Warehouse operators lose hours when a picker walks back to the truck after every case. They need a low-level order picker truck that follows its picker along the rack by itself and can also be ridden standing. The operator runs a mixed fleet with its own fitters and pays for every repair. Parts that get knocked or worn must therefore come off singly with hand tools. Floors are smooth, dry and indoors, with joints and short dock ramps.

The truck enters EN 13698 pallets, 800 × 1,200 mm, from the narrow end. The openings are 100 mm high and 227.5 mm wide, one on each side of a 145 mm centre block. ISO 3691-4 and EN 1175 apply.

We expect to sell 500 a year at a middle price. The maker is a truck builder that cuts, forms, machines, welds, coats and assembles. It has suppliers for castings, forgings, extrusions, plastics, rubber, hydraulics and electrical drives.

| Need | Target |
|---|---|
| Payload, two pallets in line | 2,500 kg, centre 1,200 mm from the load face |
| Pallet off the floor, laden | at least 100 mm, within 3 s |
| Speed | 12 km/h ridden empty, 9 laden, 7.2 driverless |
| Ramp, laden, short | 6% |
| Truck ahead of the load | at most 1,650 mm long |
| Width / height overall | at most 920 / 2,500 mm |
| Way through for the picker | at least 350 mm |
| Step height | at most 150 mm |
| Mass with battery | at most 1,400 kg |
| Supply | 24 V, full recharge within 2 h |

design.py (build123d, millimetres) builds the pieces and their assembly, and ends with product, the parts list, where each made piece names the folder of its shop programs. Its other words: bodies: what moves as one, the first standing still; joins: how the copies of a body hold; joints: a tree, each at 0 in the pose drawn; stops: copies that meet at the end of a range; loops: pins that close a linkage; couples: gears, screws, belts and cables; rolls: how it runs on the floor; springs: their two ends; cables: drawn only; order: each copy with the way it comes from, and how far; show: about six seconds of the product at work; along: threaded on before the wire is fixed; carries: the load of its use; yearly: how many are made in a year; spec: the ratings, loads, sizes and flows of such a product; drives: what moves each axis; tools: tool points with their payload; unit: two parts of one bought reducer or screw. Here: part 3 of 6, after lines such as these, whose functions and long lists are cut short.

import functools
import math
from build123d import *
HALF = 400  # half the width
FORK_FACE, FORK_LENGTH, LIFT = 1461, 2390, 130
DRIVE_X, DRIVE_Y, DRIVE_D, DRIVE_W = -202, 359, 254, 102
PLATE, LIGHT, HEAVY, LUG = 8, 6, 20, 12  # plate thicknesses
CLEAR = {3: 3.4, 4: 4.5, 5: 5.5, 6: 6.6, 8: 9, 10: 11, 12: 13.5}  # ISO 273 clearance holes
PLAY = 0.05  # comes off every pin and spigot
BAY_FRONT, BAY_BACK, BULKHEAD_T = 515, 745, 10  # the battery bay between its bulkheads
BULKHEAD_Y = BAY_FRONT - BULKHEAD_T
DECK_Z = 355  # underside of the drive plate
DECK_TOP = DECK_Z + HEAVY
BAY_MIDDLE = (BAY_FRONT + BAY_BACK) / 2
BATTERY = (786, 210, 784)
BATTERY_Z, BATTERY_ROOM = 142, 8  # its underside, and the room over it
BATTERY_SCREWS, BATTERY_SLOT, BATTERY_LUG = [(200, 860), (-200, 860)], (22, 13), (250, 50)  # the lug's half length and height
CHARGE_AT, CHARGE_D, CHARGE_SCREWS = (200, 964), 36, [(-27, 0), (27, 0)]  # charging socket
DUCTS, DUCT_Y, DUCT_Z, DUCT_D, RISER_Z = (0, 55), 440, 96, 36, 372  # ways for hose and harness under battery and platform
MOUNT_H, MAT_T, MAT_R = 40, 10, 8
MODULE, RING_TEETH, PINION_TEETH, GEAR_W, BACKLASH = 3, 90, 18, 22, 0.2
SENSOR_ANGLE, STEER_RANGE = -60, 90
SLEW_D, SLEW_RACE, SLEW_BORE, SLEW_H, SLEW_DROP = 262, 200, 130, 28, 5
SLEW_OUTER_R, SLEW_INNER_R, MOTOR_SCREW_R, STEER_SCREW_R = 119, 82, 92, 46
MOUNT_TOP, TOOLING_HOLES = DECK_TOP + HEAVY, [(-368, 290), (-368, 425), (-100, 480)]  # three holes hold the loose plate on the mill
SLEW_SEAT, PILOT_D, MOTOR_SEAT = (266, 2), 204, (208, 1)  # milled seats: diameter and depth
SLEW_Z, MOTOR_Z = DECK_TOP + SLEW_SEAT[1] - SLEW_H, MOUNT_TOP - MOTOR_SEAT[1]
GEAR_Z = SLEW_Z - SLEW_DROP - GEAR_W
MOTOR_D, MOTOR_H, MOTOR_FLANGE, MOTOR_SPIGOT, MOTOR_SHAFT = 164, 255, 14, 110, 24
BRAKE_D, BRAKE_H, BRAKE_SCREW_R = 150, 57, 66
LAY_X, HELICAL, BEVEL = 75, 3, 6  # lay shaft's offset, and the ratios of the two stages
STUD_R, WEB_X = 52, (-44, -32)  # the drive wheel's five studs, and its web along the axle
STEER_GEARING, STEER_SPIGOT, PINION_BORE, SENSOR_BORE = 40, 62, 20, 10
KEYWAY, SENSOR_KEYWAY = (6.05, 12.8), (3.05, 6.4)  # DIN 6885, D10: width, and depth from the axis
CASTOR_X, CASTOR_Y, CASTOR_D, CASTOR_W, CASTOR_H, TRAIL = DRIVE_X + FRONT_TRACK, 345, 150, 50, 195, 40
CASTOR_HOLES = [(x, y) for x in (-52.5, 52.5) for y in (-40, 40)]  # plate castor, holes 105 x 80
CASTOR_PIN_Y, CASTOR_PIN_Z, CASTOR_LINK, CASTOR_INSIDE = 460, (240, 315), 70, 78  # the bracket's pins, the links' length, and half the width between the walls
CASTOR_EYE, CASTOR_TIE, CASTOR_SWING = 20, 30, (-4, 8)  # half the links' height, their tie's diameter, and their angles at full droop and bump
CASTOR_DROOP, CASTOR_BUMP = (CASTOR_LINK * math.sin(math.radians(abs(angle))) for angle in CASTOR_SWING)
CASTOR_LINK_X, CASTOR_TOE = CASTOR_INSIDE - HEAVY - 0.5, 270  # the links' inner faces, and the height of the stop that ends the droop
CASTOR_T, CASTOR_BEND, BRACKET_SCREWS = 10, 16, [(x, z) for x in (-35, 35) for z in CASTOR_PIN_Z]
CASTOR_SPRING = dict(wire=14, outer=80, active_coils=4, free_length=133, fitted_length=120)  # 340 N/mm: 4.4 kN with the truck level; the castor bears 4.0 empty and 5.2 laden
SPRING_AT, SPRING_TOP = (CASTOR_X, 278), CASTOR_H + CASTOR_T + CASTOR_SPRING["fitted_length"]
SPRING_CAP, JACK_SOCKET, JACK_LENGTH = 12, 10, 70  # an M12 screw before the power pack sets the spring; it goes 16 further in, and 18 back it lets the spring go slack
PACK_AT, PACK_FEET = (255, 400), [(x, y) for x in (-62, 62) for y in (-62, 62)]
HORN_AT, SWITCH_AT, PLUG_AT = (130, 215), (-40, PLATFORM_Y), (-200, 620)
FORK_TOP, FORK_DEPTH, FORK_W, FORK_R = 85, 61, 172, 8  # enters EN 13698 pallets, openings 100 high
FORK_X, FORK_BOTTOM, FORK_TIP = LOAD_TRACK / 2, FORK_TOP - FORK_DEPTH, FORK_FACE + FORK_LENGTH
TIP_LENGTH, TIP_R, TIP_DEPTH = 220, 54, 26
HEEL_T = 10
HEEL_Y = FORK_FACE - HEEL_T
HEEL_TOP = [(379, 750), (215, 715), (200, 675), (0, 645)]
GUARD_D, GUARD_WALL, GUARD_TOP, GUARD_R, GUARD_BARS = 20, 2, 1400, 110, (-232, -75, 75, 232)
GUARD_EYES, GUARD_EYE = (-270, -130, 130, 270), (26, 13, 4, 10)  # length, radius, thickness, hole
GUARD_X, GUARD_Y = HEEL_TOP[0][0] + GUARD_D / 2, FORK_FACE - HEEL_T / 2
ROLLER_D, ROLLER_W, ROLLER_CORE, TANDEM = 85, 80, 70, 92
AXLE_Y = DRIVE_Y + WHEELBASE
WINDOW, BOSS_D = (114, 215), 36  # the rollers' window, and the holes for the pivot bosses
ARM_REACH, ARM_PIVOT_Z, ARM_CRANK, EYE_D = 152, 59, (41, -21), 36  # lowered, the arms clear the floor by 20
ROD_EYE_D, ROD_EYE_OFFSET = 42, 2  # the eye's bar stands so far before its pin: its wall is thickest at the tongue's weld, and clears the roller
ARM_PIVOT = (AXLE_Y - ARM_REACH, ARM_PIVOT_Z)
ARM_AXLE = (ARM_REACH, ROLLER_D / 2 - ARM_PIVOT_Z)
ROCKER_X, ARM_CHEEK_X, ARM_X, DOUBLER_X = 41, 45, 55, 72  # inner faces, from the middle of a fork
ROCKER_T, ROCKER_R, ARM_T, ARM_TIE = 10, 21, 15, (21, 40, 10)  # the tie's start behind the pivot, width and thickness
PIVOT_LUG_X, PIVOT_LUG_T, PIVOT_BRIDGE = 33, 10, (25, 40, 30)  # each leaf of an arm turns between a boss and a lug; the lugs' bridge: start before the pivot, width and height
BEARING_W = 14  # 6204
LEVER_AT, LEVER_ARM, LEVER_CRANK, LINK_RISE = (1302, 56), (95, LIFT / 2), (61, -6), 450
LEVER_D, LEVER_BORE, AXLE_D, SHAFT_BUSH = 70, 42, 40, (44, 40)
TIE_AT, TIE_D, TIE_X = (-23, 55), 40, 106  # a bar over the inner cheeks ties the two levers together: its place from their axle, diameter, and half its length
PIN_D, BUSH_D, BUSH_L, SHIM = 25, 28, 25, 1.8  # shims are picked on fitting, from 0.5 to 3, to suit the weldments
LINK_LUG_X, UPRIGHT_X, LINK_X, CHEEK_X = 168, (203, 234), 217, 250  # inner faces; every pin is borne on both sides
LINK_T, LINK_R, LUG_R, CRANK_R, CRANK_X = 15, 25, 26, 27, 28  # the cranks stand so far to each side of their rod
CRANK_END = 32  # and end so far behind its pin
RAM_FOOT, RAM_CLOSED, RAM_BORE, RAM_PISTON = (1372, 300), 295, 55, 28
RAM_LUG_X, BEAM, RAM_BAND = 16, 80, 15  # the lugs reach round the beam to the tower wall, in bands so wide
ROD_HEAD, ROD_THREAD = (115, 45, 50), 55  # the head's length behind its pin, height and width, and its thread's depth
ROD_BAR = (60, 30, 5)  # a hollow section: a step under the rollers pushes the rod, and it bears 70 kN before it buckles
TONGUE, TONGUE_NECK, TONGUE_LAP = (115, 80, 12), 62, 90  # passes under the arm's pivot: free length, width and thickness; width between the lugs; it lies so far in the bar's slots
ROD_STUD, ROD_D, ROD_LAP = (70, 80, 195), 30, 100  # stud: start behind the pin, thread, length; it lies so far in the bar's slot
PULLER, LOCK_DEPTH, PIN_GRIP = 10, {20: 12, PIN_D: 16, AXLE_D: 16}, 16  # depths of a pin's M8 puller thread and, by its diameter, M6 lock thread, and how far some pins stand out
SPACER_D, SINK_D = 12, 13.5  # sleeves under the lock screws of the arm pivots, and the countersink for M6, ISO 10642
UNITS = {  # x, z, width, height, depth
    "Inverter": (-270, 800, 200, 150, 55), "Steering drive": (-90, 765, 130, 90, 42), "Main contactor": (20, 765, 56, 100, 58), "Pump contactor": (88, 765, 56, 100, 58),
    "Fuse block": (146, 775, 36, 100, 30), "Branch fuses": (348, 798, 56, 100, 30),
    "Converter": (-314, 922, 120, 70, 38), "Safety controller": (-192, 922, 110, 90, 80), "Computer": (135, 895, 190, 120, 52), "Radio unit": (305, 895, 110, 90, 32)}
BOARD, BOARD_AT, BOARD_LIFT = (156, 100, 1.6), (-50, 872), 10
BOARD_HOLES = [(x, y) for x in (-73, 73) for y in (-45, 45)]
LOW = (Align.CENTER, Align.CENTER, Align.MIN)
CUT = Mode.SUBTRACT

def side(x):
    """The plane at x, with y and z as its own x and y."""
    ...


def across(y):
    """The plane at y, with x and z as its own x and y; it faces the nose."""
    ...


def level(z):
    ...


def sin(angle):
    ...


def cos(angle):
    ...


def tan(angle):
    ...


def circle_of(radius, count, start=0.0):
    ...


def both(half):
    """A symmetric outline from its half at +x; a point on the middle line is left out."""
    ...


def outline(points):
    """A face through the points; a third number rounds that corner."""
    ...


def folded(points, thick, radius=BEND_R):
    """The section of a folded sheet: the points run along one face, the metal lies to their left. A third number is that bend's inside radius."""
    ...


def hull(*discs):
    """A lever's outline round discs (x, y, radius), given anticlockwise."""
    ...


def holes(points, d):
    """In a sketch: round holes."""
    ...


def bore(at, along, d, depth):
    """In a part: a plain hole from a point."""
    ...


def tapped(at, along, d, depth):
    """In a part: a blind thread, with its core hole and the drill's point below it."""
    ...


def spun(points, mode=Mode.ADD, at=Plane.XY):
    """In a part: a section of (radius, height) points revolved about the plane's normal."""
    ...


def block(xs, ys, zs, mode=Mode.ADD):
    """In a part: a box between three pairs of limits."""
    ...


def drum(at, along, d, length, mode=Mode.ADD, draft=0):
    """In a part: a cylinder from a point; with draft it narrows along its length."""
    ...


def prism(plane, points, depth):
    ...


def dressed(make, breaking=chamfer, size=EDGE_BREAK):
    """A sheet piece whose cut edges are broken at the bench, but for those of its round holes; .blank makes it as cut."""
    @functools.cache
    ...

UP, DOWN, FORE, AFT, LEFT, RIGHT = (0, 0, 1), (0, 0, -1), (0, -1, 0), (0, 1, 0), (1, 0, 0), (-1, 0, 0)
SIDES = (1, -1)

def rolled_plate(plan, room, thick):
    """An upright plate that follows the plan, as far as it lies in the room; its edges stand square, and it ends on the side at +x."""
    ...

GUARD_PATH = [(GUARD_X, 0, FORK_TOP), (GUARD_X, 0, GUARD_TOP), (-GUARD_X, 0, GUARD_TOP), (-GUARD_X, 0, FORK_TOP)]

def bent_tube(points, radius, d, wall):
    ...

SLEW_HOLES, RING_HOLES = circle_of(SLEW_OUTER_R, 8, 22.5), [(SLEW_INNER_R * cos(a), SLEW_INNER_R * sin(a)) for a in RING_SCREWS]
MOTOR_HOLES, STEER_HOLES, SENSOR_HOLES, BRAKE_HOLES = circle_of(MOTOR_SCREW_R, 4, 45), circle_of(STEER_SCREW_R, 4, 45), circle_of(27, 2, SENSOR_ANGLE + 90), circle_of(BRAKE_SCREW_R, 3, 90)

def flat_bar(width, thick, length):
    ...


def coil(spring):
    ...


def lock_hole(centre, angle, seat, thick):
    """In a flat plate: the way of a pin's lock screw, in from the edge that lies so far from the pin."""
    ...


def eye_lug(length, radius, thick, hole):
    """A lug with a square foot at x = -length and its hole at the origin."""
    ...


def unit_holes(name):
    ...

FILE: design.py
def make_board():
    with BuildPart() as board:
        with BuildSketch():
            Rectangle(*BOARD[:2])
            holes(BOARD_HOLES, 3.2)
        extrude(amount=BOARD[2])
    return board.part


# ================================================================ steering gears and castor suspension
def teeth(count):
    """An involute spur gear's outline, a tooth on +x."""
    pitch = MODULE * count / 2
    base, root, tip = pitch * cos(20), pitch - 1.25 * MODULE, pitch + MODULE
    roll = lambda r: math.degrees(math.sqrt(max((r / base) ** 2 - 1, 0)) - math.acos(min(base / r, 1)))
    half = lambda r: math.degrees((math.pi * MODULE - 2 * BACKLASH) / 4 / pitch) + roll(pitch) - roll(r)
    at = lambda r, angle: Vector(r * cos(angle), r * sin(angle))
    low, step, edges = max(base, root), 360 / count, []
    for middle in (k * step for k in range(count)):
        for s in SIDES:
            edges.append(Edge.make_three_point_arc(*(at(r, middle + s * half(r)) for r in (low, (low + tip) / 2, tip))))
            if low > root:
                edges.append(Edge.make_line(at(root, middle + s * half(low)), at(low, middle + s * half(low))))
        edges.append(Edge.make_three_point_arc(*(at(tip, middle + s * half(tip)) for s in (-1, 0, 1))))
        edges.append(Edge.make_three_point_arc(at(root, middle + half(low)), at(root, middle + step / 2), at(root, middle + step - half(low))))
    return Face(Wire(edges))


def gear(count, hole):
    with BuildPart() as wheel:
        with BuildSketch():
            add(teeth(count))
            Circle(hole / 2, mode=CUT)
        extrude(amount=GEAR_W)
    return wheel.part


def make_ring_gear():
    with BuildPart() as ring:
        add(gear(RING_TEETH, SLEW_BORE))
        for x, y in RING_HOLES:
            bore((x, y, 0), UP, CLEAR[10], GEAR_W)
    return ring.part


def keyed_gear(hole, keyway):
    with BuildPart() as pinion:
        add(gear(PINION_TEETH, hole))
        block((0, keyway[1]), (-keyway[0] / 2, keyway[0] / 2), (0, GEAR_W), CUT)
    return pinion.part


def make_pinion():
    return keyed_gear(PINION_BORE, KEYWAY)


def make_sensor_gear():
    return keyed_gear(SENSOR_BORE, SENSOR_KEYWAY)


CARRIER_PIN_Y = CASTOR_PIN_Y - CASTOR_LINK
CARRIER_BACK, BRACKET_FRONT = CARRIER_PIN_Y + 22, CASTOR_PIN_Y - 22


def make_castor_carrier():
    """At full droop its noses lie on the bracket's toes; at full bump its walls meet the drive plate."""
    half, top, nose, front = CASTOR_INSIDE + CASTOR_T, DECK_Z - CASTOR_BUMP, CASTOR_TOE + CASTOR_DROOP, SPRING_AT[1] - 46
    with BuildPart() as carrier:
        with BuildSketch(across(BULKHEAD_Y)):
            add(folded([(-half, DECK_Z), (-half, CASTOR_H), (half, CASTOR_H), (half, DECK_Z)], CASTOR_T, CASTOR_BEND))
        extrude(amount=BULKHEAD_Y - front)
        with BuildSketch(side(0)):
            add(outline([(front, CASTOR_H), (CARRIER_BACK, CASTOR_H), (CARRIER_BACK, nose), (BRACKET_FRONT - 4, nose), (BRACKET_FRONT - 4, nose + 16), (CARRIER_BACK, nose + 32), (CARRIER_BACK, top),
                         (CARRIER_PIN_Y - 30, top), (front, CASTOR_H + 48)]))
        extrude(amount=HALF, both=True, mode=Mode.INTERSECT)
        for z in CASTOR_PIN_Z:
            bore((-half, CARRIER_PIN_Y, z), LEFT, 23, 2 * half)
        for x, y in CASTOR_HOLES:
            bore((x, CASTOR_Y + y, CASTOR_H), UP, CLEAR[10], CASTOR_T)
    return carrier.part


def make_castor_bracket():
    """Screwed to the front bulkhead, with links, carrier, castor and spring already on it."""
    half, low, high, toe = CASTOR_INSIDE + CASTOR_T, CASTOR_PIN_Z[0] - 25, CASTOR_PIN_Z[1] + 25, CARRIER_BACK + 4
    with BuildPart() as bracket:
        with BuildSketch(level(low)):
            add(folded([(half, toe), (half, BULKHEAD_Y), (-half, BULKHEAD_Y), (-half, toe)], CASTOR_T, CASTOR_BEND))
        extrude(amount=high - low)
        with BuildSketch(side(0)):
            add(outline([(BRACKET_FRONT, low), (BULKHEAD_Y, low), (BULKHEAD_Y, high), (BRACKET_FRONT, high), (BRACKET_FRONT, CASTOR_TOE), (toe, CASTOR_TOE), (toe, CASTOR_TOE - 16)]))
        extrude(amount=HALF, both=True, mode=Mode.INTERSECT)
        for z in CASTOR_PIN_Z:
            bore((-half, CASTOR_PIN_Y, z), LEFT, 23, 2 * half)
        for x, z in BRACKET_SCREWS:
            bore((x, BULKHEAD_Y, z), FORE, 10, CASTOR_T)
    return bracket.part


CASTOR_EYES = [(s * CASTOR_LINK / 2, 0) for s in SIDES]


def make_castor_link():
    """Two of these and a tie are welded into one link."""
    with BuildPart() as link:
        with BuildSketch():
            RectangleRounded(CASTOR_LINK + 2 * CASTOR_EYE, 2 * CASTOR_EYE, 12)
            holes(CASTOR_EYES, 20)
        extrude(amount=HEAVY)
        for eye, angle in zip(CASTOR_EYES, (90, 180)):
            lock_hole(eye, angle, CASTOR_EYE, HEAVY)
    return link.part


def round_bar(d, length):
    with BuildPart() as bar:
        Cylinder(d / 2, length, align=LOW)
    return bar.part


def make_castor_tie():
    return round_bar(CASTOR_TIE, 2 * CASTOR_LINK_X)


SPIGOT_R = CASTOR_SPRING["outer"] / 2 - CASTOR_SPRING["wire"] - 1


def make_spring_seat():
    with BuildPart() as seat:
        spun([(10, 0), (SPIGOT_R, 0), (SPIGOT_R, 12), (SPIGOT_R - 3, 15), (10, 15)])
    return seat.part


def make_spring_cap():
    """Lies on the spring; the jack screw stands in its socket."""
    r, floor = CASTOR_SPRING["outer"] / 2, SPRING_CAP - JACK_SOCKET
    with BuildPart() as cap:
        spun([(0, -15), (SPIGOT_R - 3, -15), (SPIGOT_R, -12), (SPIGOT_R, 0), (r, 0), (r, SPRING_CAP - 1), (r - 1, SPRING_CAP), (6.25, SPRING_CAP), (6.25, floor), (0, floor)])
    return cap.part


def make_castor_spring():
    return coil(CASTOR_SPRING)


# ================================================================ fork frame
BLADE_END = FORK_TIP - TIP_LENGTH
TIP_ANGLE = math.degrees(math.atan2(FORK_W / 2, TIP_LENGTH - TIP_R) - math.asin(TIP_R / math.hypot(FORK_W / 2, TIP_LENGTH - TIP_R)))
RAM_HEAD = (RAM_FOOT[0], RAM_FOOT[1] + RAM_CLOSED)
RIB_X, HEEL_BARS, HEEL_BAR_W = 2 * FORK_X - CHEEK_X - LUG, (488, 628, FORK_TOP), 35  # cheek and rib stand evenly about each fork's middle


def folded_blade():
    half = FORK_W / 2
    with BuildPart() as blade:
        with BuildSketch(across(BLADE_END)):
            add(folded([(half, FORK_BOTTOM), (half, FORK_TOP), (-half, FORK_TOP), (-half, FORK_BOTTOM)], LIGHT, FORK_R))
        extrude(amount=BLADE_END - HEEL_Y)
        with BuildSketch(level(FORK_TOP)):
            with Locations((0, AXLE_Y)):
                RectangleRounded(*WINDOW, 12)
        extrude(amount=-LIGHT, mode=CUT)
    return blade.part


def make_blade():
    with BuildPart() as blade:
        add(folded_blade())
        bore((-FORK_W / 2, *ARM_PIVOT), LEFT, BOSS_D, FORK_W)
        with Locations((0, ARM_PIVOT[0], FORK_TOP)):
            CounterSinkHole(CLEAR[6] / 2, SINK_D / 2, LIGHT, 90)
    return blade.part


def tip_line():
    on = lambda angle: (TIP_R * sin(angle), TIP_LENGTH - TIP_R + TIP_R * cos(angle))
    return [Edge.make_line((-FORK_W / 2, 0), on(TIP_ANGLE - 90)), Edge.make_three_point_arc(on(TIP_ANGLE - 90), on(0), on(90 - TIP_ANGLE)), Edge.make_line(on(90 - TIP_ANGLE), (FORK_W / 2, 0))]


@dressed
def make_tip_plate():
    with BuildPart() as tip:
        with BuildSketch():
            add(Face(Wire([*tip_line(), Edge.make_line((FORK_W / 2, 0), (-FORK_W / 2, 0))])))
        extrude(amount=LIGHT)
    return tip.part


@dressed
def make_tip_rim():
    """Ramps the fork into the pallet."""
    top, nose = FORK_TOP - LIGHT, FORK_TOP - TIP_DEPTH
    room = prism(side(-FORK_W), [(1.4, FORK_BOTTOM), (TIP_LENGTH - TIP_R, nose), (TIP_LENGTH + 1, nose), (TIP_LENGTH + 1, top), (1.4, top)], 2 * FORK_W)
    with BuildPart() as rim:
        add(rolled_plate(tip_line(), room, LIGHT))
    return rim.part


@dressed
def make_doubler():
    """Stiffens a web of the blade from the heel to behind the rollers, and carries the wheel arm. It is welded along both edges."""
    with BuildPart() as doubler:
        with BuildSketch():
            top = FORK_TOP - LIGHT - FORK_R
            add(outline([(HEEL_Y, FORK_BOTTOM), (AXLE_Y + 240, FORK_BOTTOM), (AXLE_Y + 240, top), (HEEL_Y, top)]))
            with Locations((ARM_PIVOT[0], ARM_PIVOT_Z + BOSS_D / 2)):
                SlotOverall(2 * BOSS_D, BOSS_D, rotation=90, mode=CUT)
        extrude(amount=PLATE)
    return doubler.part


def make_pivot_boss():
    """Passes through doubler and web. A mandrel holds each fork's bosses and lugs at their distances while they are welded in."""
    return ring(PIN_D, BOSS_D - 0.2, PLATE + LIGHT)


def make_pivot_lug():
    """Bears the arm's pivot inside each leaf; it hangs under the blade and pushes on the bridge."""
    top, r = FORK_TOP - LIGHT - ARM_PIVOT_Z, BOSS_D / 2
    with BuildPart() as lug:
        with BuildSketch():
            add(outline([(-PIVOT_BRIDGE[0], -r, 6), (r, -r, r - 1), (r, top), (-PIVOT_BRIDGE[0], top)]))
            Circle(PIN_D / 2, mode=CUT)
        extrude(amount=PIVOT_LUG_T)
    return lug.part


def make_pivot_bridge():
    return flat_bar(*PIVOT_BRIDGE[1:], 2 * DOUBLER_X)


@dressed
def make_heel_wall():
    (edge, high), (step_x, step_z), (scoop_x, scoop_z), middle = HEEL_TOP
    with BuildPart() as wall:
        with BuildSketch():
            with BuildLine():
                Polyline(*both([(edge, FORK_TOP), (edge, high), (step_x, step_z), (scoop_x, scoop_z)])[:4])
                ThreePointArc((scoop_x, scoop_z), middle, (-scoop_x, scoop_z))
                Polyline((-scoop_x, scoop_z), (-step_x, step_z), (-edge, high), (-edge, FORK_TOP), (edge, FORK_TOP))
            make_face()
        extrude(amount=HEEL_T)
    return wall.part


AXLE_SEAT = LEVER_AT[1] - FORK_BOTTOM  # the edge of cheek and rib round the lever axle
FACET = AXLE_SEAT * tan(22.5)
AXLE_NOSE = [(LEVER_AT[0] - AXLE_SEAT, LEVER_AT[1] - FACET, 12), (LEVER_AT[0] - FACET, FORK_BOTTOM, 12), (HEEL_Y, FORK_BOTTOM)]


@dressed
def make_cheek():
    (by, bz), r = LEVER_AT, AXLE_SEAT
    with BuildPart() as cheek:
        with BuildSketch():
            add(outline([*AXLE_NOSE, (HEEL_Y, 650), (HEEL_Y - 22, 650), (HEEL_Y - 70, bz + LINK_RISE + r, 40), (by - r, bz + LINK_RISE + r, r)]))
            holes([LEVER_AT], AXLE_D)
            holes([(by, bz + LINK_RISE)], PIN_D)
        extrude(amount=LUG)
    return cheek.part


def make_link_lug():
    """Bears the inner end of the link pin."""
    y, z = LEVER_AT[0], LEVER_AT[1] + LINK_RISE
    with BuildPart() as lug:
        with BuildSketch():
            add(outline([(y - LUG_R, z - LUG_R, 18), (y + LUG_R, z - LUG_R, 40), (HEEL_Y, z - 70), (HEEL_Y, z + LUG_R), (y - LUG_R, z + LUG_R, 18)]))
            holes([(y, z)], PIN_D)
        extrude(amount=LUG)
        lock_hole((y, z), 180, LUG_R, LUG)
    return lug.part


@dressed
def make_heel_rib():
    """The inner cheek: its foot bears the axle's inner end, so that the rod's pull is met on both sides and doesn't turn the fork."""
    (by, bz), r, top, neck = LEVER_AT, AXLE_SEAT, HEEL_BARS[1] + LUG, 74  # the levers' tie swings over the neck
    with BuildPart() as rib:
        with BuildSketch():
            add(outline([*AXLE_NOSE, (HEEL_Y, top), (HEEL_Y - 42, top), (HEEL_Y - 68, 300), (HEEL_Y - 68, neck, 35), (by + FACET + bz + r - neck, neck, 20), (by + FACET, bz + r, 20), (by - FACET, bz + r, 20), (by - r, bz + FACET, 20)]))
            holes([LEVER_AT], AXLE_D)
        extrude(amount=LUG)
        lock_hole(LEVER_AT, -135, r, LUG)
    return rib.part


def make_heel_bar():
    return flat_bar(HEEL_BAR_W, LUG, 2 * RIB_X)


def make_heel_lug():
    (y, z), low, high = RAM_HEAD, HEEL_BARS[0] + LUG, HEEL_BARS[1]
    with BuildPart() as lug:
        with BuildSketch():
            add(outline([(y - LUG_R, z - LUG_R, 18), (y + 38, z - LUG_R, 15), (HEEL_Y - HEEL_BAR_W + 2, low), (HEEL_Y, low), (HEEL_Y, high), (y - LUG_R, high, 22)]))
            holes([RAM_HEAD], PIN_D)
        extrude(amount=LUG)
        lock_hole(RAM_HEAD, 180, LUG_R, LUG)
    return lug.part


def make_guard():
    return bent_tube(GUARD_PATH, GUARD_R, GUARD_D, GUARD_WALL)

def guard_bar(deep, lap):
    """Its foot lies on the heel wall's front, and its step on that wall's top edge at the lap."""
    foot = HEEL_BARS[1] + LUG
    with BuildPart() as bar:
        with BuildSketch():
            add(outline([(HEEL_Y - deep, foot), (HEEL_Y, foot), (HEEL_Y, lap), (FORK_FACE, lap), (FORK_FACE, GUARD_TOP - 6), (FORK_FACE - 22, GUARD_TOP - 6), (FORK_FACE - 30, GUARD_TOP - 50)]))
            holes([(GUARD_Y, GUARD_TOP)], GUARD_D)
        extrude(amount=LIGHT)
    return bar.part


@dressed
def make_guard_bar():
    return guard_bar(22, 722)


@dressed
def make_inner_guard_bar():
    """Where the wall is scooped out, the foot is welded all round on the upper heel bar."""
    return guard_bar(HEEL_BAR_W, 650)


def make_guard_eye():
    return eye_lug(GUARD_EYE[0] - GUARD_D / 2, *GUARD_EYE[1:])


# ================================================================ lift linkage
def sleeve(outer, length, seat, deep, middle):
    """A tube along z with a seat for a bush or bearing at each end."""
    r, half = outer / 2, length / 2
    end = [(middle / 2, half - deep), (seat / 2, half - deep), (seat / 2, half - 0.5), (seat / 2 + 0.5, half), (r - 0.5, half), (r, half - 0.5)]
    with BuildPart() as tube:
        spun([*end, *[(x, -z) for x, z in reversed(end)]])
    return tube.part


HUB_LENGTH = 2 * (CHEEK_X - FORK_X) - 4


def make_lever_hub():
    """One to each fork. A jig clocks arms, cranks, keepers and webs on the two hubs; all the bores are finished after welding."""
    r = SHAFT_BUSH[0] / 2
    with BuildPart() as hub:
        spun([(r + 0.7, 0), (LEVER_D / 2, 0), (LEVER_D / 2, HUB_LENGTH), (r + 0.7, HUB_LENGTH), (r, HUB_LENGTH - 0.7), (r, 0.7)])
    return hub.part


def make_lever_web():
    with BuildPart() as web:
        with BuildSketch():
            add(hull((0, 0, 32), (*TIE_AT, TIE_D / 2 + 7)))
            Circle(LEVER_D / 2, mode=CUT)
        extrude(amount=LINK_T)
    return web.part


def make_lever_tie():
    return round_bar(TIE_D, 2 * TIE_X)


def make_lever_arm():
    """Relieved for the reamer and the pin that pass through the cranks, and so much fuller on its back."""
    with BuildPart() as lever:
        with BuildSketch():
            add(hull((0, 0, 31), (*LEVER_ARM, LINK_R), (25, 30, 24)))
            Circle(LEVER_D / 2, mode=CUT)
            holes([LEVER_ARM], BUSH_D)
            holes([LEVER_CRANK], PIN_D + 7)
        extrude(amount=LINK_T)
    return lever.part


def make_lever_crank():
    """Two straddle each rod's head. They hold up the load, so the pin's lock screw sits in the keeper and not in them."""
    y, z = LEVER_CRANK
    with BuildPart() as crank:
        with BuildSketch():
            add(outline([(18, z - CRANK_R), (y + CRANK_END, z - CRANK_R, 22), (y + CRANK_END, z + CRANK_R, 22), (18, z + CRANK_R)]))
            Circle(LEVER_D / 2, mode=CUT)
            holes([LEVER_CRANK], PIN_D)
        extrude(amount=LINK_T)
    return crank.part


def make_lever_keeper():
    """Welded to the hub beside the cranks, it takes the clevis pin's lock screw. Its eye clears the pin, so that none of the rod's pull passes through it."""
    (y, z), r = LEVER_CRANK, 20
    with BuildPart() as keeper:
        with BuildSketch():
            add(outline([(18, z - r), (y + CRANK_END, z - r, 10), (y + CRANK_END, z + r, 10), (18, z + r)]))
            Circle(LEVER_D / 2, mode=CUT)
            holes([LEVER_CRANK], PIN_D + 2)
        extrude(amount=LUG)
        lock_hole(LEVER_CRANK, 0, CRANK_END, LUG)
    return keeper.part


def make_upper_link():
    with BuildPart() as link:
        with BuildSketch():
            add(hull((0, 0, LINK_R), (*LEVER_ARM, LINK_R)))
            holes([(0, 0), LEVER_ARM], BUSH_D)
        extrude(amount=LINK_T)
    return link.part


def swung(point, angle):
    """A point of a lever (y, z) after its rear end has gone down by the angle."""
    return (point[0] * cos(angle) + point[1] * sin(angle), point[1] * cos(angle) - point[0] * sin(angle))


def lever_swing(lift):
    length = math.hypot(*LEVER_ARM)
    return math.degrees(math.asin(LEVER_ARM[1] / length) - math.asin((LEVER_ARM[1] - lift) / length))


def arm_swing(lift):
    length = math.hypot(*ARM_AXLE)
    return math.degrees(math.asin((lift - ARM_AXLE[1]) / length) + math.asin(ARM_AXLE[1] / length))


def raised(point, offset=(0, 0)):
    return (point[0] + offset[0], point[1] + offset[1] + LIFT)


ROD_FRONT, ROD_REAR = raised(LEVER_AT, swung(LEVER_CRANK, lever_swing(LIFT))), raised(ARM_PIVOT, swung(ARM_CRANK, arm_swing(LIFT)))
ROD_LENGTH = math.dist(ROD_FRONT, ROD_REAR)
ROCKER_AT = raised(ARM_PIVOT, swung(ARM_AXLE, arm_swing(LIFT)))


BAR_START = ROD_STUD[0] + ROD_STUD[2] - ROD_LAP
BAR_LENGTH = round(ROD_LENGTH - BAR_START - TONGUE[0])
STUD_SLOT, STUD_SLOT_R, TONGUE_SLOT = 22.6, 6, TONGUE[2] + 0.4
RUN_OUT_D, RUN_OUT_X, RUN_OUT_Z = 50, 47, TONGUE_LAP - 11  # the tongue's slots end in a slotting cutter's arc: its diameter, and its centre from the axis and from the end


def make_rod_bar():
    """Slotted at one end for the stud and at the other for the tongue; four lap welds hold each."""
    width, height, wall = ROD_BAR
    with BuildPart() as bar:
        with BuildSketch():
            RectangleRounded(width, height, 2 * wall)
            RectangleRounded(width - 2 * wall, height - 2 * wall, wall, mode=CUT)
        extrude(amount=BAR_LENGTH)
        with BuildSketch(across(0)):
            RectangleRounded(STUD_SLOT, 2 * (ROD_LAP + STUD_SLOT_R), STUD_SLOT_R)
        extrude(amount=height, both=True, mode=CUT)
        with BuildSketch(across(0)):
            with Locations(*[(s * RUN_OUT_X, BAR_LENGTH) for s in SIDES]):
                SlotCenterToCenter(2 * RUN_OUT_Z, RUN_OUT_D, rotation=90)
        extrude(amount=TONGUE_SLOT / 2, both=True, mode=CUT)
    return bar.part


def make_rod_tongue():
    """Its origin is the bar's end; a full-penetration weld joins it to the eye."""
    _, width, thick = TONGUE
    reach = ROD_LENGTH - BAR_START - BAR_LENGTH - ROD_EYE_OFFSET - ROD_EYE_D / 2
    with BuildPart() as tongue:
        with BuildSketch():
            add(outline(both([(TONGUE_NECK / 2, -TONGUE_LAP), (width / 2, 30 - TONGUE_LAP, 30), (width / 2, 5, 30), (TONGUE_NECK / 2, 40, 60), (TONGUE_NECK / 2, reach)])))
        extrude(amount=thick / 2, both=True)
    return tongue.part


def make_rod_stud():
    """Its thread runs out without an undercut."""
    r, length = ROD_D / 2, ROD_STUD[2]
    with BuildPart() as stud:
        spun([(0, 0), (r - 1, 0), (r, 1), (r, length - 1.5), (r - 1.5, length), (0, length)])
    return stud.part


def make_rod_head():
    """Half a turn on the stud sets the rod by 0.75 and so levels the fork."""
    length, high, wide = ROD_HEAD
    with BuildPart() as head:
        add(eye_lug(length, high / 2, wide, BUSH_D))
        tapped((-length, 0, wide / 2), LEFT, ROD_D, ROD_THREAD)
    return head.part


EYE_LENGTH = 2 * ARM_CHEEK_X - 2


def make_rod_eye():
    with BuildPart() as eye:
        with BuildSketch():
            Circle(ROD_EYE_D / 2)
            holes([(0, -ROD_EYE_OFFSET)], PIN_D)
        extrude(amount=EYE_LENGTH)
        bore((-ROD_EYE_D / 2, -ROD_EYE_OFFSET, EYE_LENGTH / 2), LEFT, 6, ROD_EYE_D)
    return eye.part


def arm_leaf(thick, *tip):
    """A plate round the arm's two bushes and the end of its tie; the rod passes between two such."""
    (start, wide, deep), r = ARM_TIE, EYE_D / 2
    with BuildPart() as leaf:
        with BuildSketch():
            add(hull((0, 0, r), (*ARM_CRANK, r), *tip, (start + wide, r - deep, deep)))
            holes([(0, 0), ARM_CRANK], BUSH_D)
        extrude(amount=thick)
    return leaf.part


def make_arm_plate():
    with BuildPart() as plate:
        add(arm_leaf(ARM_T, (*ARM_AXLE, 22)))
        bore((*ARM_AXLE, 0), UP, 23, ARM_T)
    return plate.part


def make_arm_cheek():
    return arm_leaf(ARM_X - ARM_CHEEK_X)


def make_arm_tie():
    return flat_bar(*ARM_TIE[1:], 2 * ARM_CHEEK_X)


ROLLER_SEATS = [(s * TANDEM / 2, 0) for s in SIDES]


def make_rocker_plate():
    with BuildPart() as plate:
        with BuildSketch():
            RectangleRounded(TANDEM + 2 * ROCKER_R, 2 * ROCKER_R, 15)
            holes([*ROLLER_SEATS, (0, 0)], 20)
        extrude(amount=ROCKER_T)
        for seat, angle in zip(ROLLER_SEATS, (0, 180)):
            lock_hole(seat, angle, ROCKER_R, ROCKER_T)
    return plate.part


def make_trunnion():
    collar, r = ARM_X - ROCKER_X - 0.3, 10 - PLAY / 2
    with BuildPart() as trunnion:
        spun([(0, 0.2), (9.5, 0.2), (10.025, 1.2), (10.025, ROCKER_T), (14, ROCKER_T), (14, collar), (r, collar), (r, collar + ARM_T - 0.8), (r - 0.8, collar + ARM_T), (0, collar + ARM_T)])
    return trunnion.part


def make_roller_core():
    return sleeve(ROLLER_CORE, ROLLER_W, 46.985, BEARING_W, 41)  # 47 M7, for two bearings 6204


def make_roller_spacer():
    """Stands between the inner rings, so that no side thrust passes through the balls."""
    return ring(21, 28, ROLLER_W - 2 * BEARING_W)


def make_roller_tyre():
    half = ROLLER_W / 2 - 0.5
    with BuildPart() as tyre:
        spun([(ROLLER_CORE / 2, -half), (ROLLER_D / 2 - 0.4, 1 - half, 2), (ROLLER_D / 2, 0), (ROLLER_D / 2 - 0.4, half - 1, 2), (ROLLER_CORE / 2, half)])
    return tyre.part


TIGHT = 0.04  # bushes are pressed in on the bench; every pin slides in by hand
PLAIN_PINS = {  # diameter, length, and the cross hole's place from the end with the puller thread
    "Lever axle": (AXLE_D, CHEEK_X + LUG - RIB_X, CHEEK_X + LUG / 2 - RIB_X), "Lever pin": (PIN_D, UPRIGHT_X[1] + LUG - UPRIGHT_X[0], UPRIGHT_X[1] + LUG / 2 - UPRIGHT_X[0]),
    "Link pin": (PIN_D, CHEEK_X + LUG - LINK_LUG_X + PIN_GRIP, PIN_GRIP + LUG / 2), "Clevis pin": (PIN_D, FORK_X + CRANK_X + LINK_T - TIE_X, FORK_X + CRANK_X + LINK_T - TIE_X - LUG / 2),
    "Ram pin": (PIN_D, 2 * (RAM_LUG_X + LUG), 2 * RAM_LUG_X + 1.5 * LUG), "Rod pin": (PIN_D, 2 * (ARM_X + ARM_T), ARM_X + ARM_T),
    "Arm pivot": (PIN_D, FORK_W - 2, FORK_W / 2 - 1), "Roller axle": (20, 2 * (ROCKER_X + ROCKER_T + 2), 2 * ROCKER_X + 1.5 * ROCKER_T + 2),
    "Castor pin": (20, 2 * (CASTOR_INSIDE + CASTOR_T), CASTOR_INSIDE + CASTOR_T + CASTOR_LINK_X + HEAVY / 2)}


def pin_section(name, stock=0):
    d, length, _ = PLAIN_PINS[name]
    r = (d - PLAY) / 2
    return [(0, 0), (r - 0.5, 0), (r + stock, 0.5 + stock), (r + stock, length - 1 - stock), (r - 1, length), (0, length)]


def plain_pin(name):
    """A screw from the side, or in the rod's eye a spring pin, keeps it from turning and creeping."""
    d, _, across_at = PLAIN_PINS[name]
    with BuildPart() as body:
        spun(pin_section(name))
        tapped((0, 0, 0), UP, 8, PULLER)
        if name == "Rod pin":
            bore((d / 2, 0, across_at), RIGHT, 6, d)
        else:
            tapped((d / 2, 0, across_at), RIGHT, 6, LOCK_DEPTH[d])
    return body.part


# ================================================================ bought: fasteners and bearings
def hexagon(flats, height, z=0):
    return prism(level(z), circle_of(flats / 2 / cos(30), 6), height)


@functools.cache
def screw(kind, d, length):
    """ISO 4762 cap, ISO 7380 button or ISO 10642 countersunk screw."""
    r = d / 2
    head = {"cap": {3: 5.5, 4: 7, 5: 8.5, 6: 10, 8: 13, 10: 16, 12: 18}.get(d, 0) / 2, "button": 0.875 * d, "sunk": 1.12 * d}[kind]
    top = {"cap": d, "button": 0.55 * d, "sunk": 0}[kind]
    crown = {"cap": [(r, 0), (head, 0), (head, 0.9 * d), (head - 0.1 * d, d)], "button": [(r, 0), (head, 0), (head, 0.1 * d), (0.8 * head, 0.36 * d), (0.45 * head, top)], "sunk": [(r, r - head), (head, 0)]}[kind]
    with BuildPart() as body:
        spun([(0, -length), (r - 0.6, -length), (r, 0.6 - length), *crown, (0, top)])
        add(hexagon((0.78 if kind == "cap" else 0.62) * d, d, top - 0.4 * d), mode=CUT)
    return body.part


@functools.cache
def nut(d, flats, height):
    with BuildPart() as body:
        add(hexagon(flats, height))
        bore((0, 0, 0), UP, d, height)
    return body.part


def make_nylon_nut():
    with BuildPart() as body:
        add(nut(10, 16, 8.4))
        spun([(5, 8.4), (7.5, 8.4), (6.4, 11.4), (5, 11.4)])
    return body.part


@functools.cache
def ring(inner, outer, height):
    """A washer, shim or sleeve."""
    with BuildPart() as body:
        spun([(inner / 2, 0), (outer / 2, 0), (outer / 2, height), (inner / 2, height)])
    return body.part


def bush(inner, outer, length):
    """A wrapped bush, oversize for its H7 seat."""
    return ring(inner, outer + TIGHT, length)


def make_bearing_inner():
    return ring(20, 28.6, BEARING_W)


def make_bearing_outer():
    return ring(28.8, 47, BEARING_W)


def parallel_key(size, seat):
    with BuildPart() as key:
        block((seat, seat + size), (-size / 2, size / 2), (3, 19))
    return key.part


def make_standoff():
    with BuildPart() as standoff:
        add(hexagon(5.5, BOARD_LIFT))
        drum((0, 0, 0), DOWN, 3, 6)
        bore((0, 0, BOARD_LIFT), DOWN, 3, 7)
    return standoff.part


def buffer_mount(d):
    with BuildPart() as mount:
        spun([(0, -10), (4, -10), (4, 0), (d / 2, 0), (d / 2, MOUNT_H), (4, MOUNT_H), (4, MOUNT_H - 11), (0, MOUNT_H - 11)])
    return mount.part


def bung(hole, depth, flange, way=0):
    """A soft plug, or with a way through it a cable bush; its flange stands on z = 0."""
    r, inner = hole / 2 + 0.25, way / 2
    with BuildPart() as plug:
        spun([(inner, -depth), (r - 0.6, -depth), (r, 1 - depth), (r, 0), (flange / 2, 0), (flange / 2 - 1, 2), (inner, 2)])
    return plug.part


def slot_liner(length, width, depth):
    """An oval grommet; its flange stands on z = 0."""
    with BuildPart() as liner:
        for grown, amount in ((6, 2), (0.5, -depth)):
            with BuildSketch():
                SlotOverall(length + grown, width + grown)
                SlotOverall(length - 4, width - 4, mode=CUT)
            extrude(amount=amount)
    return liner.part


def make_jack_screw():
    with BuildPart() as body:
        spun([(0, -JACK_LENGTH), (5.4, -JACK_LENGTH), (6, 0.6 - JACK_LENGTH), (6, 0), (0, 0)])
        add(hexagon(18, 7.5))
    return body.part


def make_tapping_screw():
    with BuildPart() as body:
        spun([(0, -9.5), (0.5, -9.5), (2.4, -5.7), (2.4, 0), (4.55, 0), (4.55, 2.3), (3, 4), (0, 4)])
        for turn in (0, 90):
            add(Rot(0, 0, turn) * prism(across(0.5), [(0, 1), (2.4, 4), (-2.4, 4)], 1), mode=CUT)
    return body.part


def make_spring_pin():
    with BuildPart() as body:
        spun([(1.8, -20), (2.6, -20), (3, -18.8), (3, 18.8), (2.6, 20), (1.8, 20)])
        block((0, 4), (-0.4, 0.4), (-20, 20), CUT)
    return body.part


# ================================================================ bought: drive unit, about the steering axis at floor level
AXLE = Plane((0, 0, DRIVE_D / 2), x_dir=AFT, z_dir=LEFT)
STUDS = circle_of(STUD_R, 5, 90)
MOTOR_TOP = MOTOR_Z + MOTOR_H
INPUT_TOP = GEAR_Z + 38


def make_gearbox_housing():
    case, axle = GEAR_Z - 40, DRIVE_D / 2
    with BuildPart() as housing:
        with BuildSketch(level(case)):
            add(hull((0, 0, 98), (LAY_X, 0, 64)))
        extrude(amount=GEAR_Z - case)
        add(level(GEAR_Z - 2) * ring(196, 300, 2), mode=CUT)  # clears the steering pinion
        drum((0, 0, GEAR_Z), UP, SLEW_BORE - 0.1, 40)
        with BuildSketch(level(axle)):
            add(outline([(56, -52, 12), (112, -52, 20), (112, 52, 20), (56, 52, 12)]))
        extrude(amount=case - axle)
        spun([(0, -16), (46, -16), (50, 56), (84, 56, 6), (84, 116, 4), (44, 116), (40, 134, 4), (0, 134)], at=AXLE)
        for y, z in circle_of(68, 8, 22.5):  # cover bolts
            drum((116, y, axle + z), LEFT, 13, 5)
        drum((112, 0, case - 22), LEFT, 14, 16)  # breather
        drum((116, 0, axle - 62), LEFT, 18, 6)  # magnetic drain plug
        spun([(0, -16), (36, -16), (36, 12), (31, 12), (31, 62), (77, 62), (77, 108), (26, 108), (26, 125), (0, 125)], CUT, AXLE)
        spun([(0, axle + 50), (12.05, axle + 50), (12.05, case + 8), (58, case + 8), (58, case + 32), (10.05, case + 32), (10.05, case + 37), (0, case + 37)], CUT, Plane((LAY_X, 0, 0)))
        spun([(0, case + 9.9), (21, case + 9.9), (21, case + 30.1), (18.05, case + 30.1), (18.05, GEAR_Z + 40), (0, GEAR_Z + 40)], CUT)
        drum((LAY_X, 0, axle + 50), UP, 27, 28, CUT)
        for x, y in RING_HOLES:
            bore((x, y, GEAR_Z), DOWN, 10, 20)
    return housing.part


def make_wheel_shaft():
    """With its crown wheel, hub flange and five studs."""
    low, high = WEB_X
    with BuildPart() as shaft:
        crown = [(17.5, 92), (58, 92), (58, LAY_X + 58 / BEVEL + 0.5), (74, LAY_X + 74 / BEVEL + 0.5), (74, 104), (16, 104), (16, 108), (12.5, 108)]
        spun([(0, low), (29.9, low), (29.9, high), (66, high), (66, -20), (22.5, -20), (22.5, -6), (17.5, -6), *crown, (12.5, 124), (0, 124)], at=AXLE)
        for y, z in STUDS:
            drum((high, y, DRIVE_D / 2 + z), RIGHT, 14, 29)
    return shaft.part


def taper_ring(inner, outer, start, width, cup):
    """Cup or cone of a taper roller bearing on the wheel shaft."""
    race, end = (inner + outer) / 4 + 4, start + width
    wide, narrow = (race + 2, race - 2) if start < 50 else (race - 2, race + 2)
    with BuildPart() as half:
        spun([(wide + 0.05, start), (outer / 2, start), (outer / 2, end), (narrow + 0.05, end)] if cup else [(inner / 2, start), (wide, start), (narrow, end), (inner / 2, end)], at=AXLE)
    return half.part


def make_shaft_seal():
    with BuildPart() as seal:
        spun([(22.55, -15), (36, -15), (36, -7), (30, -7), (30, -11), (22.55, -9)], at=AXLE)
    return seal.part


def make_lay_shaft():
    axle, z = DRIVE_D / 2, GEAR_Z - 30
    wheel = LAY_X * HELICAL / (HELICAL + 1) - 0.25
    with BuildPart() as shaft:
        spun([(0, axle + 58), (58 / BEVEL, axle + 58), (74 / BEVEL, axle + 74), (12, axle + 74), (12, z), (wheel, z), (wheel, z + 20), (10, z + 20), (10, z + 26.8), (0, z + 26.8)], at=Plane((LAY_X, 0, 0)))
    return shaft.part


def keyed_bore(z, depth):
    """In a part: the seat for the motor's shaft and its 8 mm key."""
    bore((0, 0, z), UP, MOTOR_SHAFT, depth)
    block((0, 15.3), (-4, 4), (z, z + depth), CUT)


def make_input_pinion():
    """Borne in the gearbox; the motor's keyed shaft slides into it."""
    z, r = GEAR_Z - 30, LAY_X / (HELICAL + 1) - 0.25
    with BuildPart() as pinion:
        spun([(0, z), (r, z), (r, z + 20), (18, z + 20), (18, INPUT_TOP), (MOTOR_SHAFT / 2 + 1, INPUT_TOP), (MOTOR_SHAFT / 2 - 1, INPUT_TOP - 2), (0, INPUT_TOP - 2)])
        keyed_bore(GEAR_Z, INPUT_TOP - GEAR_Z)
    return pinion.part


def make_drive_rim():
    half, (low, high) = DRIVE_W / 2, WEB_X
    with BuildPart() as rim:
        spun([(30, low), (90, low), (94, -half), (105, -half), (105, half), (96, half), (92, high), (30, high)], at=AXLE)
        for y, z in STUDS:
            bore((high, y, DRIVE_D / 2 + z), RIGHT, 15, high - low)
    return rim.part


def make_drive_tyre():
    half = DRIVE_W / 2
    with BuildPart() as tyre:
        spun([(105, -half), (DRIVE_D / 2, 3 - half, 5), (DRIVE_D / 2, half - 3, 5), (105, half)], at=AXLE)
    return tyre.part


def make_slew_outer():
    with BuildPart() as outer:
        inner, pilot = SLEW_RACE / 2 + 0.2, PILOT_D / 2
        spun([(inner, 0), (SLEW_D / 2, 0), (SLEW_D / 2, SLEW_H), (pilot + 0.5, SLEW_H), (pilot, SLEW_H - 0.5), (pilot, SLEW_H - 3), (inner, SLEW_H - 3)])  # its centring step
        with Locations((0, 0, (SLEW_H - SLEW_DROP) / 2)):
            Torus(SLEW_RACE / 2, 6.05, mode=CUT)
        for x, y in SLEW_HOLES:
            bore((x, y, 0), UP, 10, SLEW_H)
    return outer.part


def make_slew_inner():
    """With its row of balls."""
    with BuildPart() as inner:
        add(ring(SLEW_BORE, SLEW_RACE - 0.4, SLEW_H))
        with Locations((0, 0, (SLEW_H + SLEW_DROP) / 2)):
            Torus(SLEW_RACE / 2, 6)
        with Locations(*[(x, y, SLEW_H) for x, y in RING_HOLES]):
            CounterBoreHole(CLEAR[10] / 2, 8.75, 11)
    return inner.part


def make_motor_case():
    r, top, shaft, spigot = MOTOR_D / 2, MOTOR_H, MOTOR_SHAFT / 2 + 0.05, (MOTOR_SPIGOT - PLAY) / 2
    with BuildPart() as case:
        spun([(shaft, -13), (spigot - 1, -13), (spigot, -12), (spigot, 0), (MOTOR_SCREW_R + 10, 0), (MOTOR_SCREW_R + 10, MOTOR_FLANGE), (r, MOTOR_FLANGE), (r, top, 5), (shaft, top),
              (shaft, top - 26), (68, top - 26), (68, top - 58), (45.5, top - 58), (45.5, 50), (68, 50), (68, 18), (shaft, 18)])
        with Locations((0, 0, top - 38)):
            with PolarLocations(r, 18):
                Box(14, 11, 32, mode=CUT)  # cooling slots of the upper shield
        block((-48, 48), (-r - 30, -r + 16), (top - 110, top - 62))  # terminal board
        for x in (-30, 0, 30):
            drum((x, -r - 16, top - 62), UP, 14, 12)
        drum((-r + 4, 0, top - 12), RIGHT, 16, 20)  # encoder socket
        for x, y in MOTOR_HOLES:
            bore((x, y, 0), UP, CLEAR[10], MOTOR_FLANGE)
        for x, y in BRAKE_HOLES:
            bore((x, y, top), DOWN, 8, 16)
    return case.part


def make_motor_rotor():
    foot, r = GEAR_Z + 2 - MOTOR_Z, MOTOR_SHAFT / 2
    with BuildPart() as rotor:
        spun([(0, foot), (r - 1, foot), (r, foot + 1), (r, 18.2), (r + 4, 18.2), (r + 4, 44), (45, 44), (45, MOTOR_H - 52), (r + 4, MOTOR_H - 52), (r + 4, MOTOR_H - 26.2), (r, MOTOR_H - 26.2), (r, MOTOR_H + 28), (0, MOTOR_H + 28)])
        for z in (foot + 3, MOTOR_H + 2):
            block((0, 15), (-4, 4), (z, z + 24))
    return rotor.part


def make_brake_magnet():
    with BuildPart() as magnet:
        spun([(58, 0), (BRAKE_D / 2, 0), (BRAKE_D / 2, BRAKE_H, 2), (22, BRAKE_H), (22, 12.3), (58, 12.3)])  # air gap 0.3
        drum((BRAKE_D / 2 - 4, 0, 38), LEFT, 12, 12)
        for x, y in BRAKE_HOLES:
            bore((x, y, 0), UP, CLEAR[8], BRAKE_H)
    return magnet.part


def make_brake_disc():
    with BuildPart() as disc:
        spun([(0, 0.1), (56, 0.1), (56, 12), (20, 12), (20, 28), (0, 28)])
        keyed_bore(0, 28)
    return disc.part


def make_steering_motor():
    spigot = (STEER_SPIGOT - PLAY) / 2
    with BuildPart() as case:
        spun([(13.05, -15), (spigot - 1, -15), (spigot, -14), (spigot, 0), (55, 0), (55, 10), (38, 10), (38, 96), (35, 96), (35, 102), (39, 102), (39, 262, 6), (0, 262), (0, 30.1), (24, 30.1), (24, 17.9), (13.05, 17.9)])
        with Locations((0, 0, 225), (0, 0, 240)):
            with PolarLocations(39, 8):
                Box(6, 18, 7, mode=CUT)
        drum((0, 0, 262), UP, 22, 14)  # plug
        for x, y in STEER_HOLES:
            bore((x, y, 0), UP, CLEAR[8], 10)
    return case.part


def make_steering_shaft():
    top = MOUNT_TOP - GEAR_Z
    with BuildPart() as shaft:
        spun([(4, 0.5), (10, 0.5), (10, GEAR_W), (13, GEAR_W), (13, top + 18), (23.9, top + 18), (23.9, top + 30), (0, top + 30), (0, 22), (4, 22)])
        block((6.5, 11), (-3, 3), (3, 19), CUT)
    return shaft.part


def make_angle_sensor():
    with BuildPart() as sensor:
        spun([(7.05, -18), (12, -18), (12, 0), (19, 0), (19, 42, 3), (0, 42), (0, 16.1), (12, 16.1), (12, 9.9), (7.05, 9.9)])
        with BuildSketch():
            SlotCenterToCenter(54, 18, rotation=SENSOR_ANGLE + 90)
            holes([(0, 0)], 30)
            holes(SENSOR_HOLES, CLEAR[6])
        extrude(amount=5)
        drum((0, 0, 42), UP, 12, 12)
    return sensor.part


def make_sensor_shaft():
    top = MOUNT_TOP - GEAR_Z
    with BuildPart() as shaft:
        spun([(2, 0.5), (4.5, 0.5), (5, 1), (5, GEAR_W), (7, GEAR_W), (7, top + 10), (11.9, top + 10), (11.9, top + 16), (0, top + 16), (0, 14), (2, 14)])
        block((3.2, 6), (-1.5, 1.5), (3, 19), CUT)
    return shaft.part


# ================================================================ bought: castor and hydraulics
CASTOR_AXLE = Plane((0, TRAIL, CASTOR_D / 2), x_dir=AFT, z_dir=LEFT)


def make_castor_plate():
    z = CASTOR_H - PLATE
    with BuildPart() as plate:
        with BuildSketch(level(z)):
            RectangleRounded(135, 108, 10)
            holes(CASTOR_HOLES, CLEAR[10])
        extrude(amount=PLATE)
        spun([(0, z), (40, z), (40, z - 8), (14, z - 8), (14, z - 18), (26, z - 18), (26, z - 24), (0, z - 24)])
    return plate.part


def make_castor_fork():
    z, leg = CASTOR_H - PLATE, CASTOR_W / 2 + 3
    with BuildPart() as fork:
        spun([(0, z - 30), (48, z - 30), (48, z - 2, 3), (40.1, z - 2), (40.1, z - 8.1), (14.05, z - 8.1), (14.05, z - 17.9), (26.1, z - 17.9), (26.1, z - 24.1), (0, z - 24.1)])
        for x in (leg, -leg - LIGHT):
            add(prism(side(x), [(-33, z - 28), (TRAIL - 12, CASTOR_D / 2 - 22, 14), (TRAIL + 26, CASTOR_D / 2 - 22, 14), (33, z - 28)], LIGHT))
        spun([(0, -leg - 10), (14, -leg - 10), (14, 2.9 - leg), (10, 2.9 - leg), (10, leg - 2.9), (14, leg - 2.9), (14, leg + 10), (0, leg + 10)], at=CASTOR_AXLE)
    return fork.part


def make_castor_centre():
    half = CASTOR_W / 2
    with BuildPart() as centre:
        spun([(10.05, -half), (28, -half), (30, -7), (52, -7), (54, -half), (62, -half), (62, half), (54, half), (52, 7), (30, 7), (28, half), (10.05, half)], at=CASTOR_AXLE)
    return centre.part


def make_castor_tyre():
    half = CASTOR_W / 2
    with BuildPart() as tyre:
        spun([(62, -half), (CASTOR_D / 2, 2 - half, 4), (CASTOR_D / 2, half - 2, 4), (62, half)], at=CASTOR_AXLE)
    return tyre.part


RAM_PORT = RISER_Z - RAM_FOOT[1]


def ram_eye(z):
    spun([(12.5, -15), (25, -15), (25, 15), (12.5, 15)], at=Plane((0, 0, z), x_dir=AFT, z_dir=LEFT))


def make_ram_barrel():
    """Single-acting; the stroke ends are the stops."""
    gland, r = 80 + RAM_PISTON + LIFT, RAM_BORE / 2
    with BuildPart() as barrel:
        spun([(0, 20), (14, 20), (14, 33), (r + 5, 33), (r + 5, gland + 22), (15.05, gland + 22), (15.05, gland), (r, gland), (r, 80), (20, 80), (20, 60), (0, 60)])
        ram_eye(0)
        drum((0, -26, RAM_PORT), FORE, 24, 16)  # port G3/8
        bore((0, -42, RAM_PORT), AFT, 13, 25)
    return barrel.part


def make_ram_rod():
    piston = 80 + LIFT
    with BuildPart() as rod:
        spun([(0, piston), (RAM_BORE / 2 - PLAY, piston), (RAM_BORE / 2 - PLAY, piston + RAM_PISTON), (15, piston + RAM_PISTON), (15, RAM_CLOSED + LIFT - 24), (14, RAM_CLOSED + LIFT - 18), (0, RAM_CLOSED + LIFT - 18)])
        ram_eye(RAM_CLOSED + LIFT)
    return rod.part


PACK_Z, PACK_PORT, PACK_H = DECK_TOP + MOUNT_H, 145, 345


def make_pack_tank():
    with BuildPart() as tank:
        with BuildSketch():
            RectangleRounded(152, 152, 12)
            holes(PACK_FEET, CLEAR[8])
        extrude(amount=LIGHT)
        drum((0, 0, LIGHT), UP, 124, PACK_PORT - 30 - LIGHT)
        drum((0, -56, 90), (0, -1, 0.6), 28, 28)  # filler and breather
    return tank.part


def make_pack_block():
    """Gear pump, with check, relief and lowering valves."""
    with BuildPart() as valve_block:
        block((-52, 52), (-52, 52), (PACK_PORT - 30, PACK_PORT + 30))
        drum((-52, 0, PACK_PORT), RIGHT, 24, 14)  # port G3/8
        drum((18, -52, PACK_PORT + 6), FORE, 36, 48)  # lowering solenoid
        drum((-28, -52, PACK_PORT + 6), FORE, 18, 24)  # relief valve
        drum((-52, 32, PACK_PORT + 12), RIGHT, 20, 36)  # pressure sensor
    return valve_block.part


def make_pack_motor():
    with BuildPart() as motor:
        spun([(0, PACK_PORT + 30), (50, PACK_PORT + 30), (57, PACK_PORT + 42), (57, PACK_H, 8), (0, PACK_H)])
        for y in (-20, 20):
            drum((-50, y, PACK_H - 70), RIGHT, 14, 20)
    return motor.part


# ================================================================ bought: battery, controls, sensors
PORTS = {  # on each unit's face: power studs, then signal plugs
    "Inverter": ([(-70, -40), (-35, -40), (0, -40), (35, -40), (70, -40)], [(x, 35) for x in (-60, -20, 20, 60)]), "Steering drive": ([], [(-38, -12), (0, -12), (38, -12), (0, 16), (-38, 16), (38, 16)]),
    "Main contactor": ([(-13, 18), (13, 18)], [(0, -20)]), "Pump contactor": ([(-13, 18), (13, 18)], [(0, -20)]), "Fuse block": ([(0, 24), (0, -24)], []), "Converter": ([], [(-25, 0), (25, 0)]),
    "Branch fuses": ([(-13, 18), (13, 18), (-13, -18), (13, -18)], []),
    "Safety controller": ([], [(x, z) for z in (20, 0, -20) for x in (-39, -13, 13, 39)]), "Computer": ([], [(x, -30) for x in range(-75, 76, 30)]), "Radio unit": ([], [(-22, 0), (22, 0)])}
PORT_H = 10


def control_unit(name):
    _, _, w, h, depth = UNITS[name]
    studs, plugs = PORTS[name]
    with BuildPart() as unit:
        with BuildSketch():
            RectangleRounded(w, h, 4)
            holes(unit_holes(name), CLEAR[5])
        extrude(amount=4)
        with BuildSketch():
            RectangleRounded(w - 2, h - 28, 5)
        extrude(amount=depth)
        for x, y in studs:
            drum((x, y, depth), UP, 18, PORT_H)
        for x, y in plugs:
            block((x - 12, x + 12), (y - 7, y + 7), (depth, depth + PORT_H))
        if name == "Computer":
            for x in range(-80, 81, 16):
                block((x - 2, x + 2), (-12, 42), (depth, depth + PORT_H))
    return unit.part


def make_battery():
    w, d, h = BATTERY
    with BuildPart() as battery:
        with BuildSketch():
            RectangleRounded(w, d, 6)
        extrude(amount=h)
        (half, high), middle = BATTERY_LUG, BATTERY_SCREWS[0][1] - BATTERY_Z
        block((-half, half), (0, BAY_BACK - BAY_MIDDLE), (middle - high / 2, middle + high / 2))
        for x, z in BATTERY_SCREWS:
            bore((x, BAY_BACK - BAY_MIDDLE, z - BATTERY_Z), FORE, 10, 22)
        with Locations((PLUG_AT[0], PLUG_AT[1] - BAY_MIDDLE, h)):
            Box(40, 76, 60, mode=CUT)  # socket
        with Locations(*[(s * (w / 2 - 40), 0, h) for s in SIDES]):
            Box(40, 90, 50, mode=CUT)  # lifting pockets
        with Locations(*[(s * w / 2, 0, 200) for s in SIDES]):
            Box(50, 60, 40, mode=CUT)  # for the changing trolley's hook
    return battery.part


def make_battery_plug():
    with BuildPart() as plug:
        block((-20, 20), (-38, 38), (-30, 0))
        block((-22, 22), (-40, 40), (0, 44))
        block((-6, 6), (-34, 34), (44, 72))
        block((-7, 7), (-26, 26), (44, 64), CUT)  # handle
    return plug.part


def make_charging_socket():
    """With its sprung cap shut."""
    with BuildPart() as socket:
        with BuildSketch():
            RectangleRounded(70, 46, 8)
            holes(CHARGE_SCREWS, CLEAR[5])
        extrude(amount=4)
        spun([(0, -50), (CHARGE_D / 2, -50), (CHARGE_D / 2, 4), (20, 4), (20, 14, 3), (0, 14)])
    return socket.part
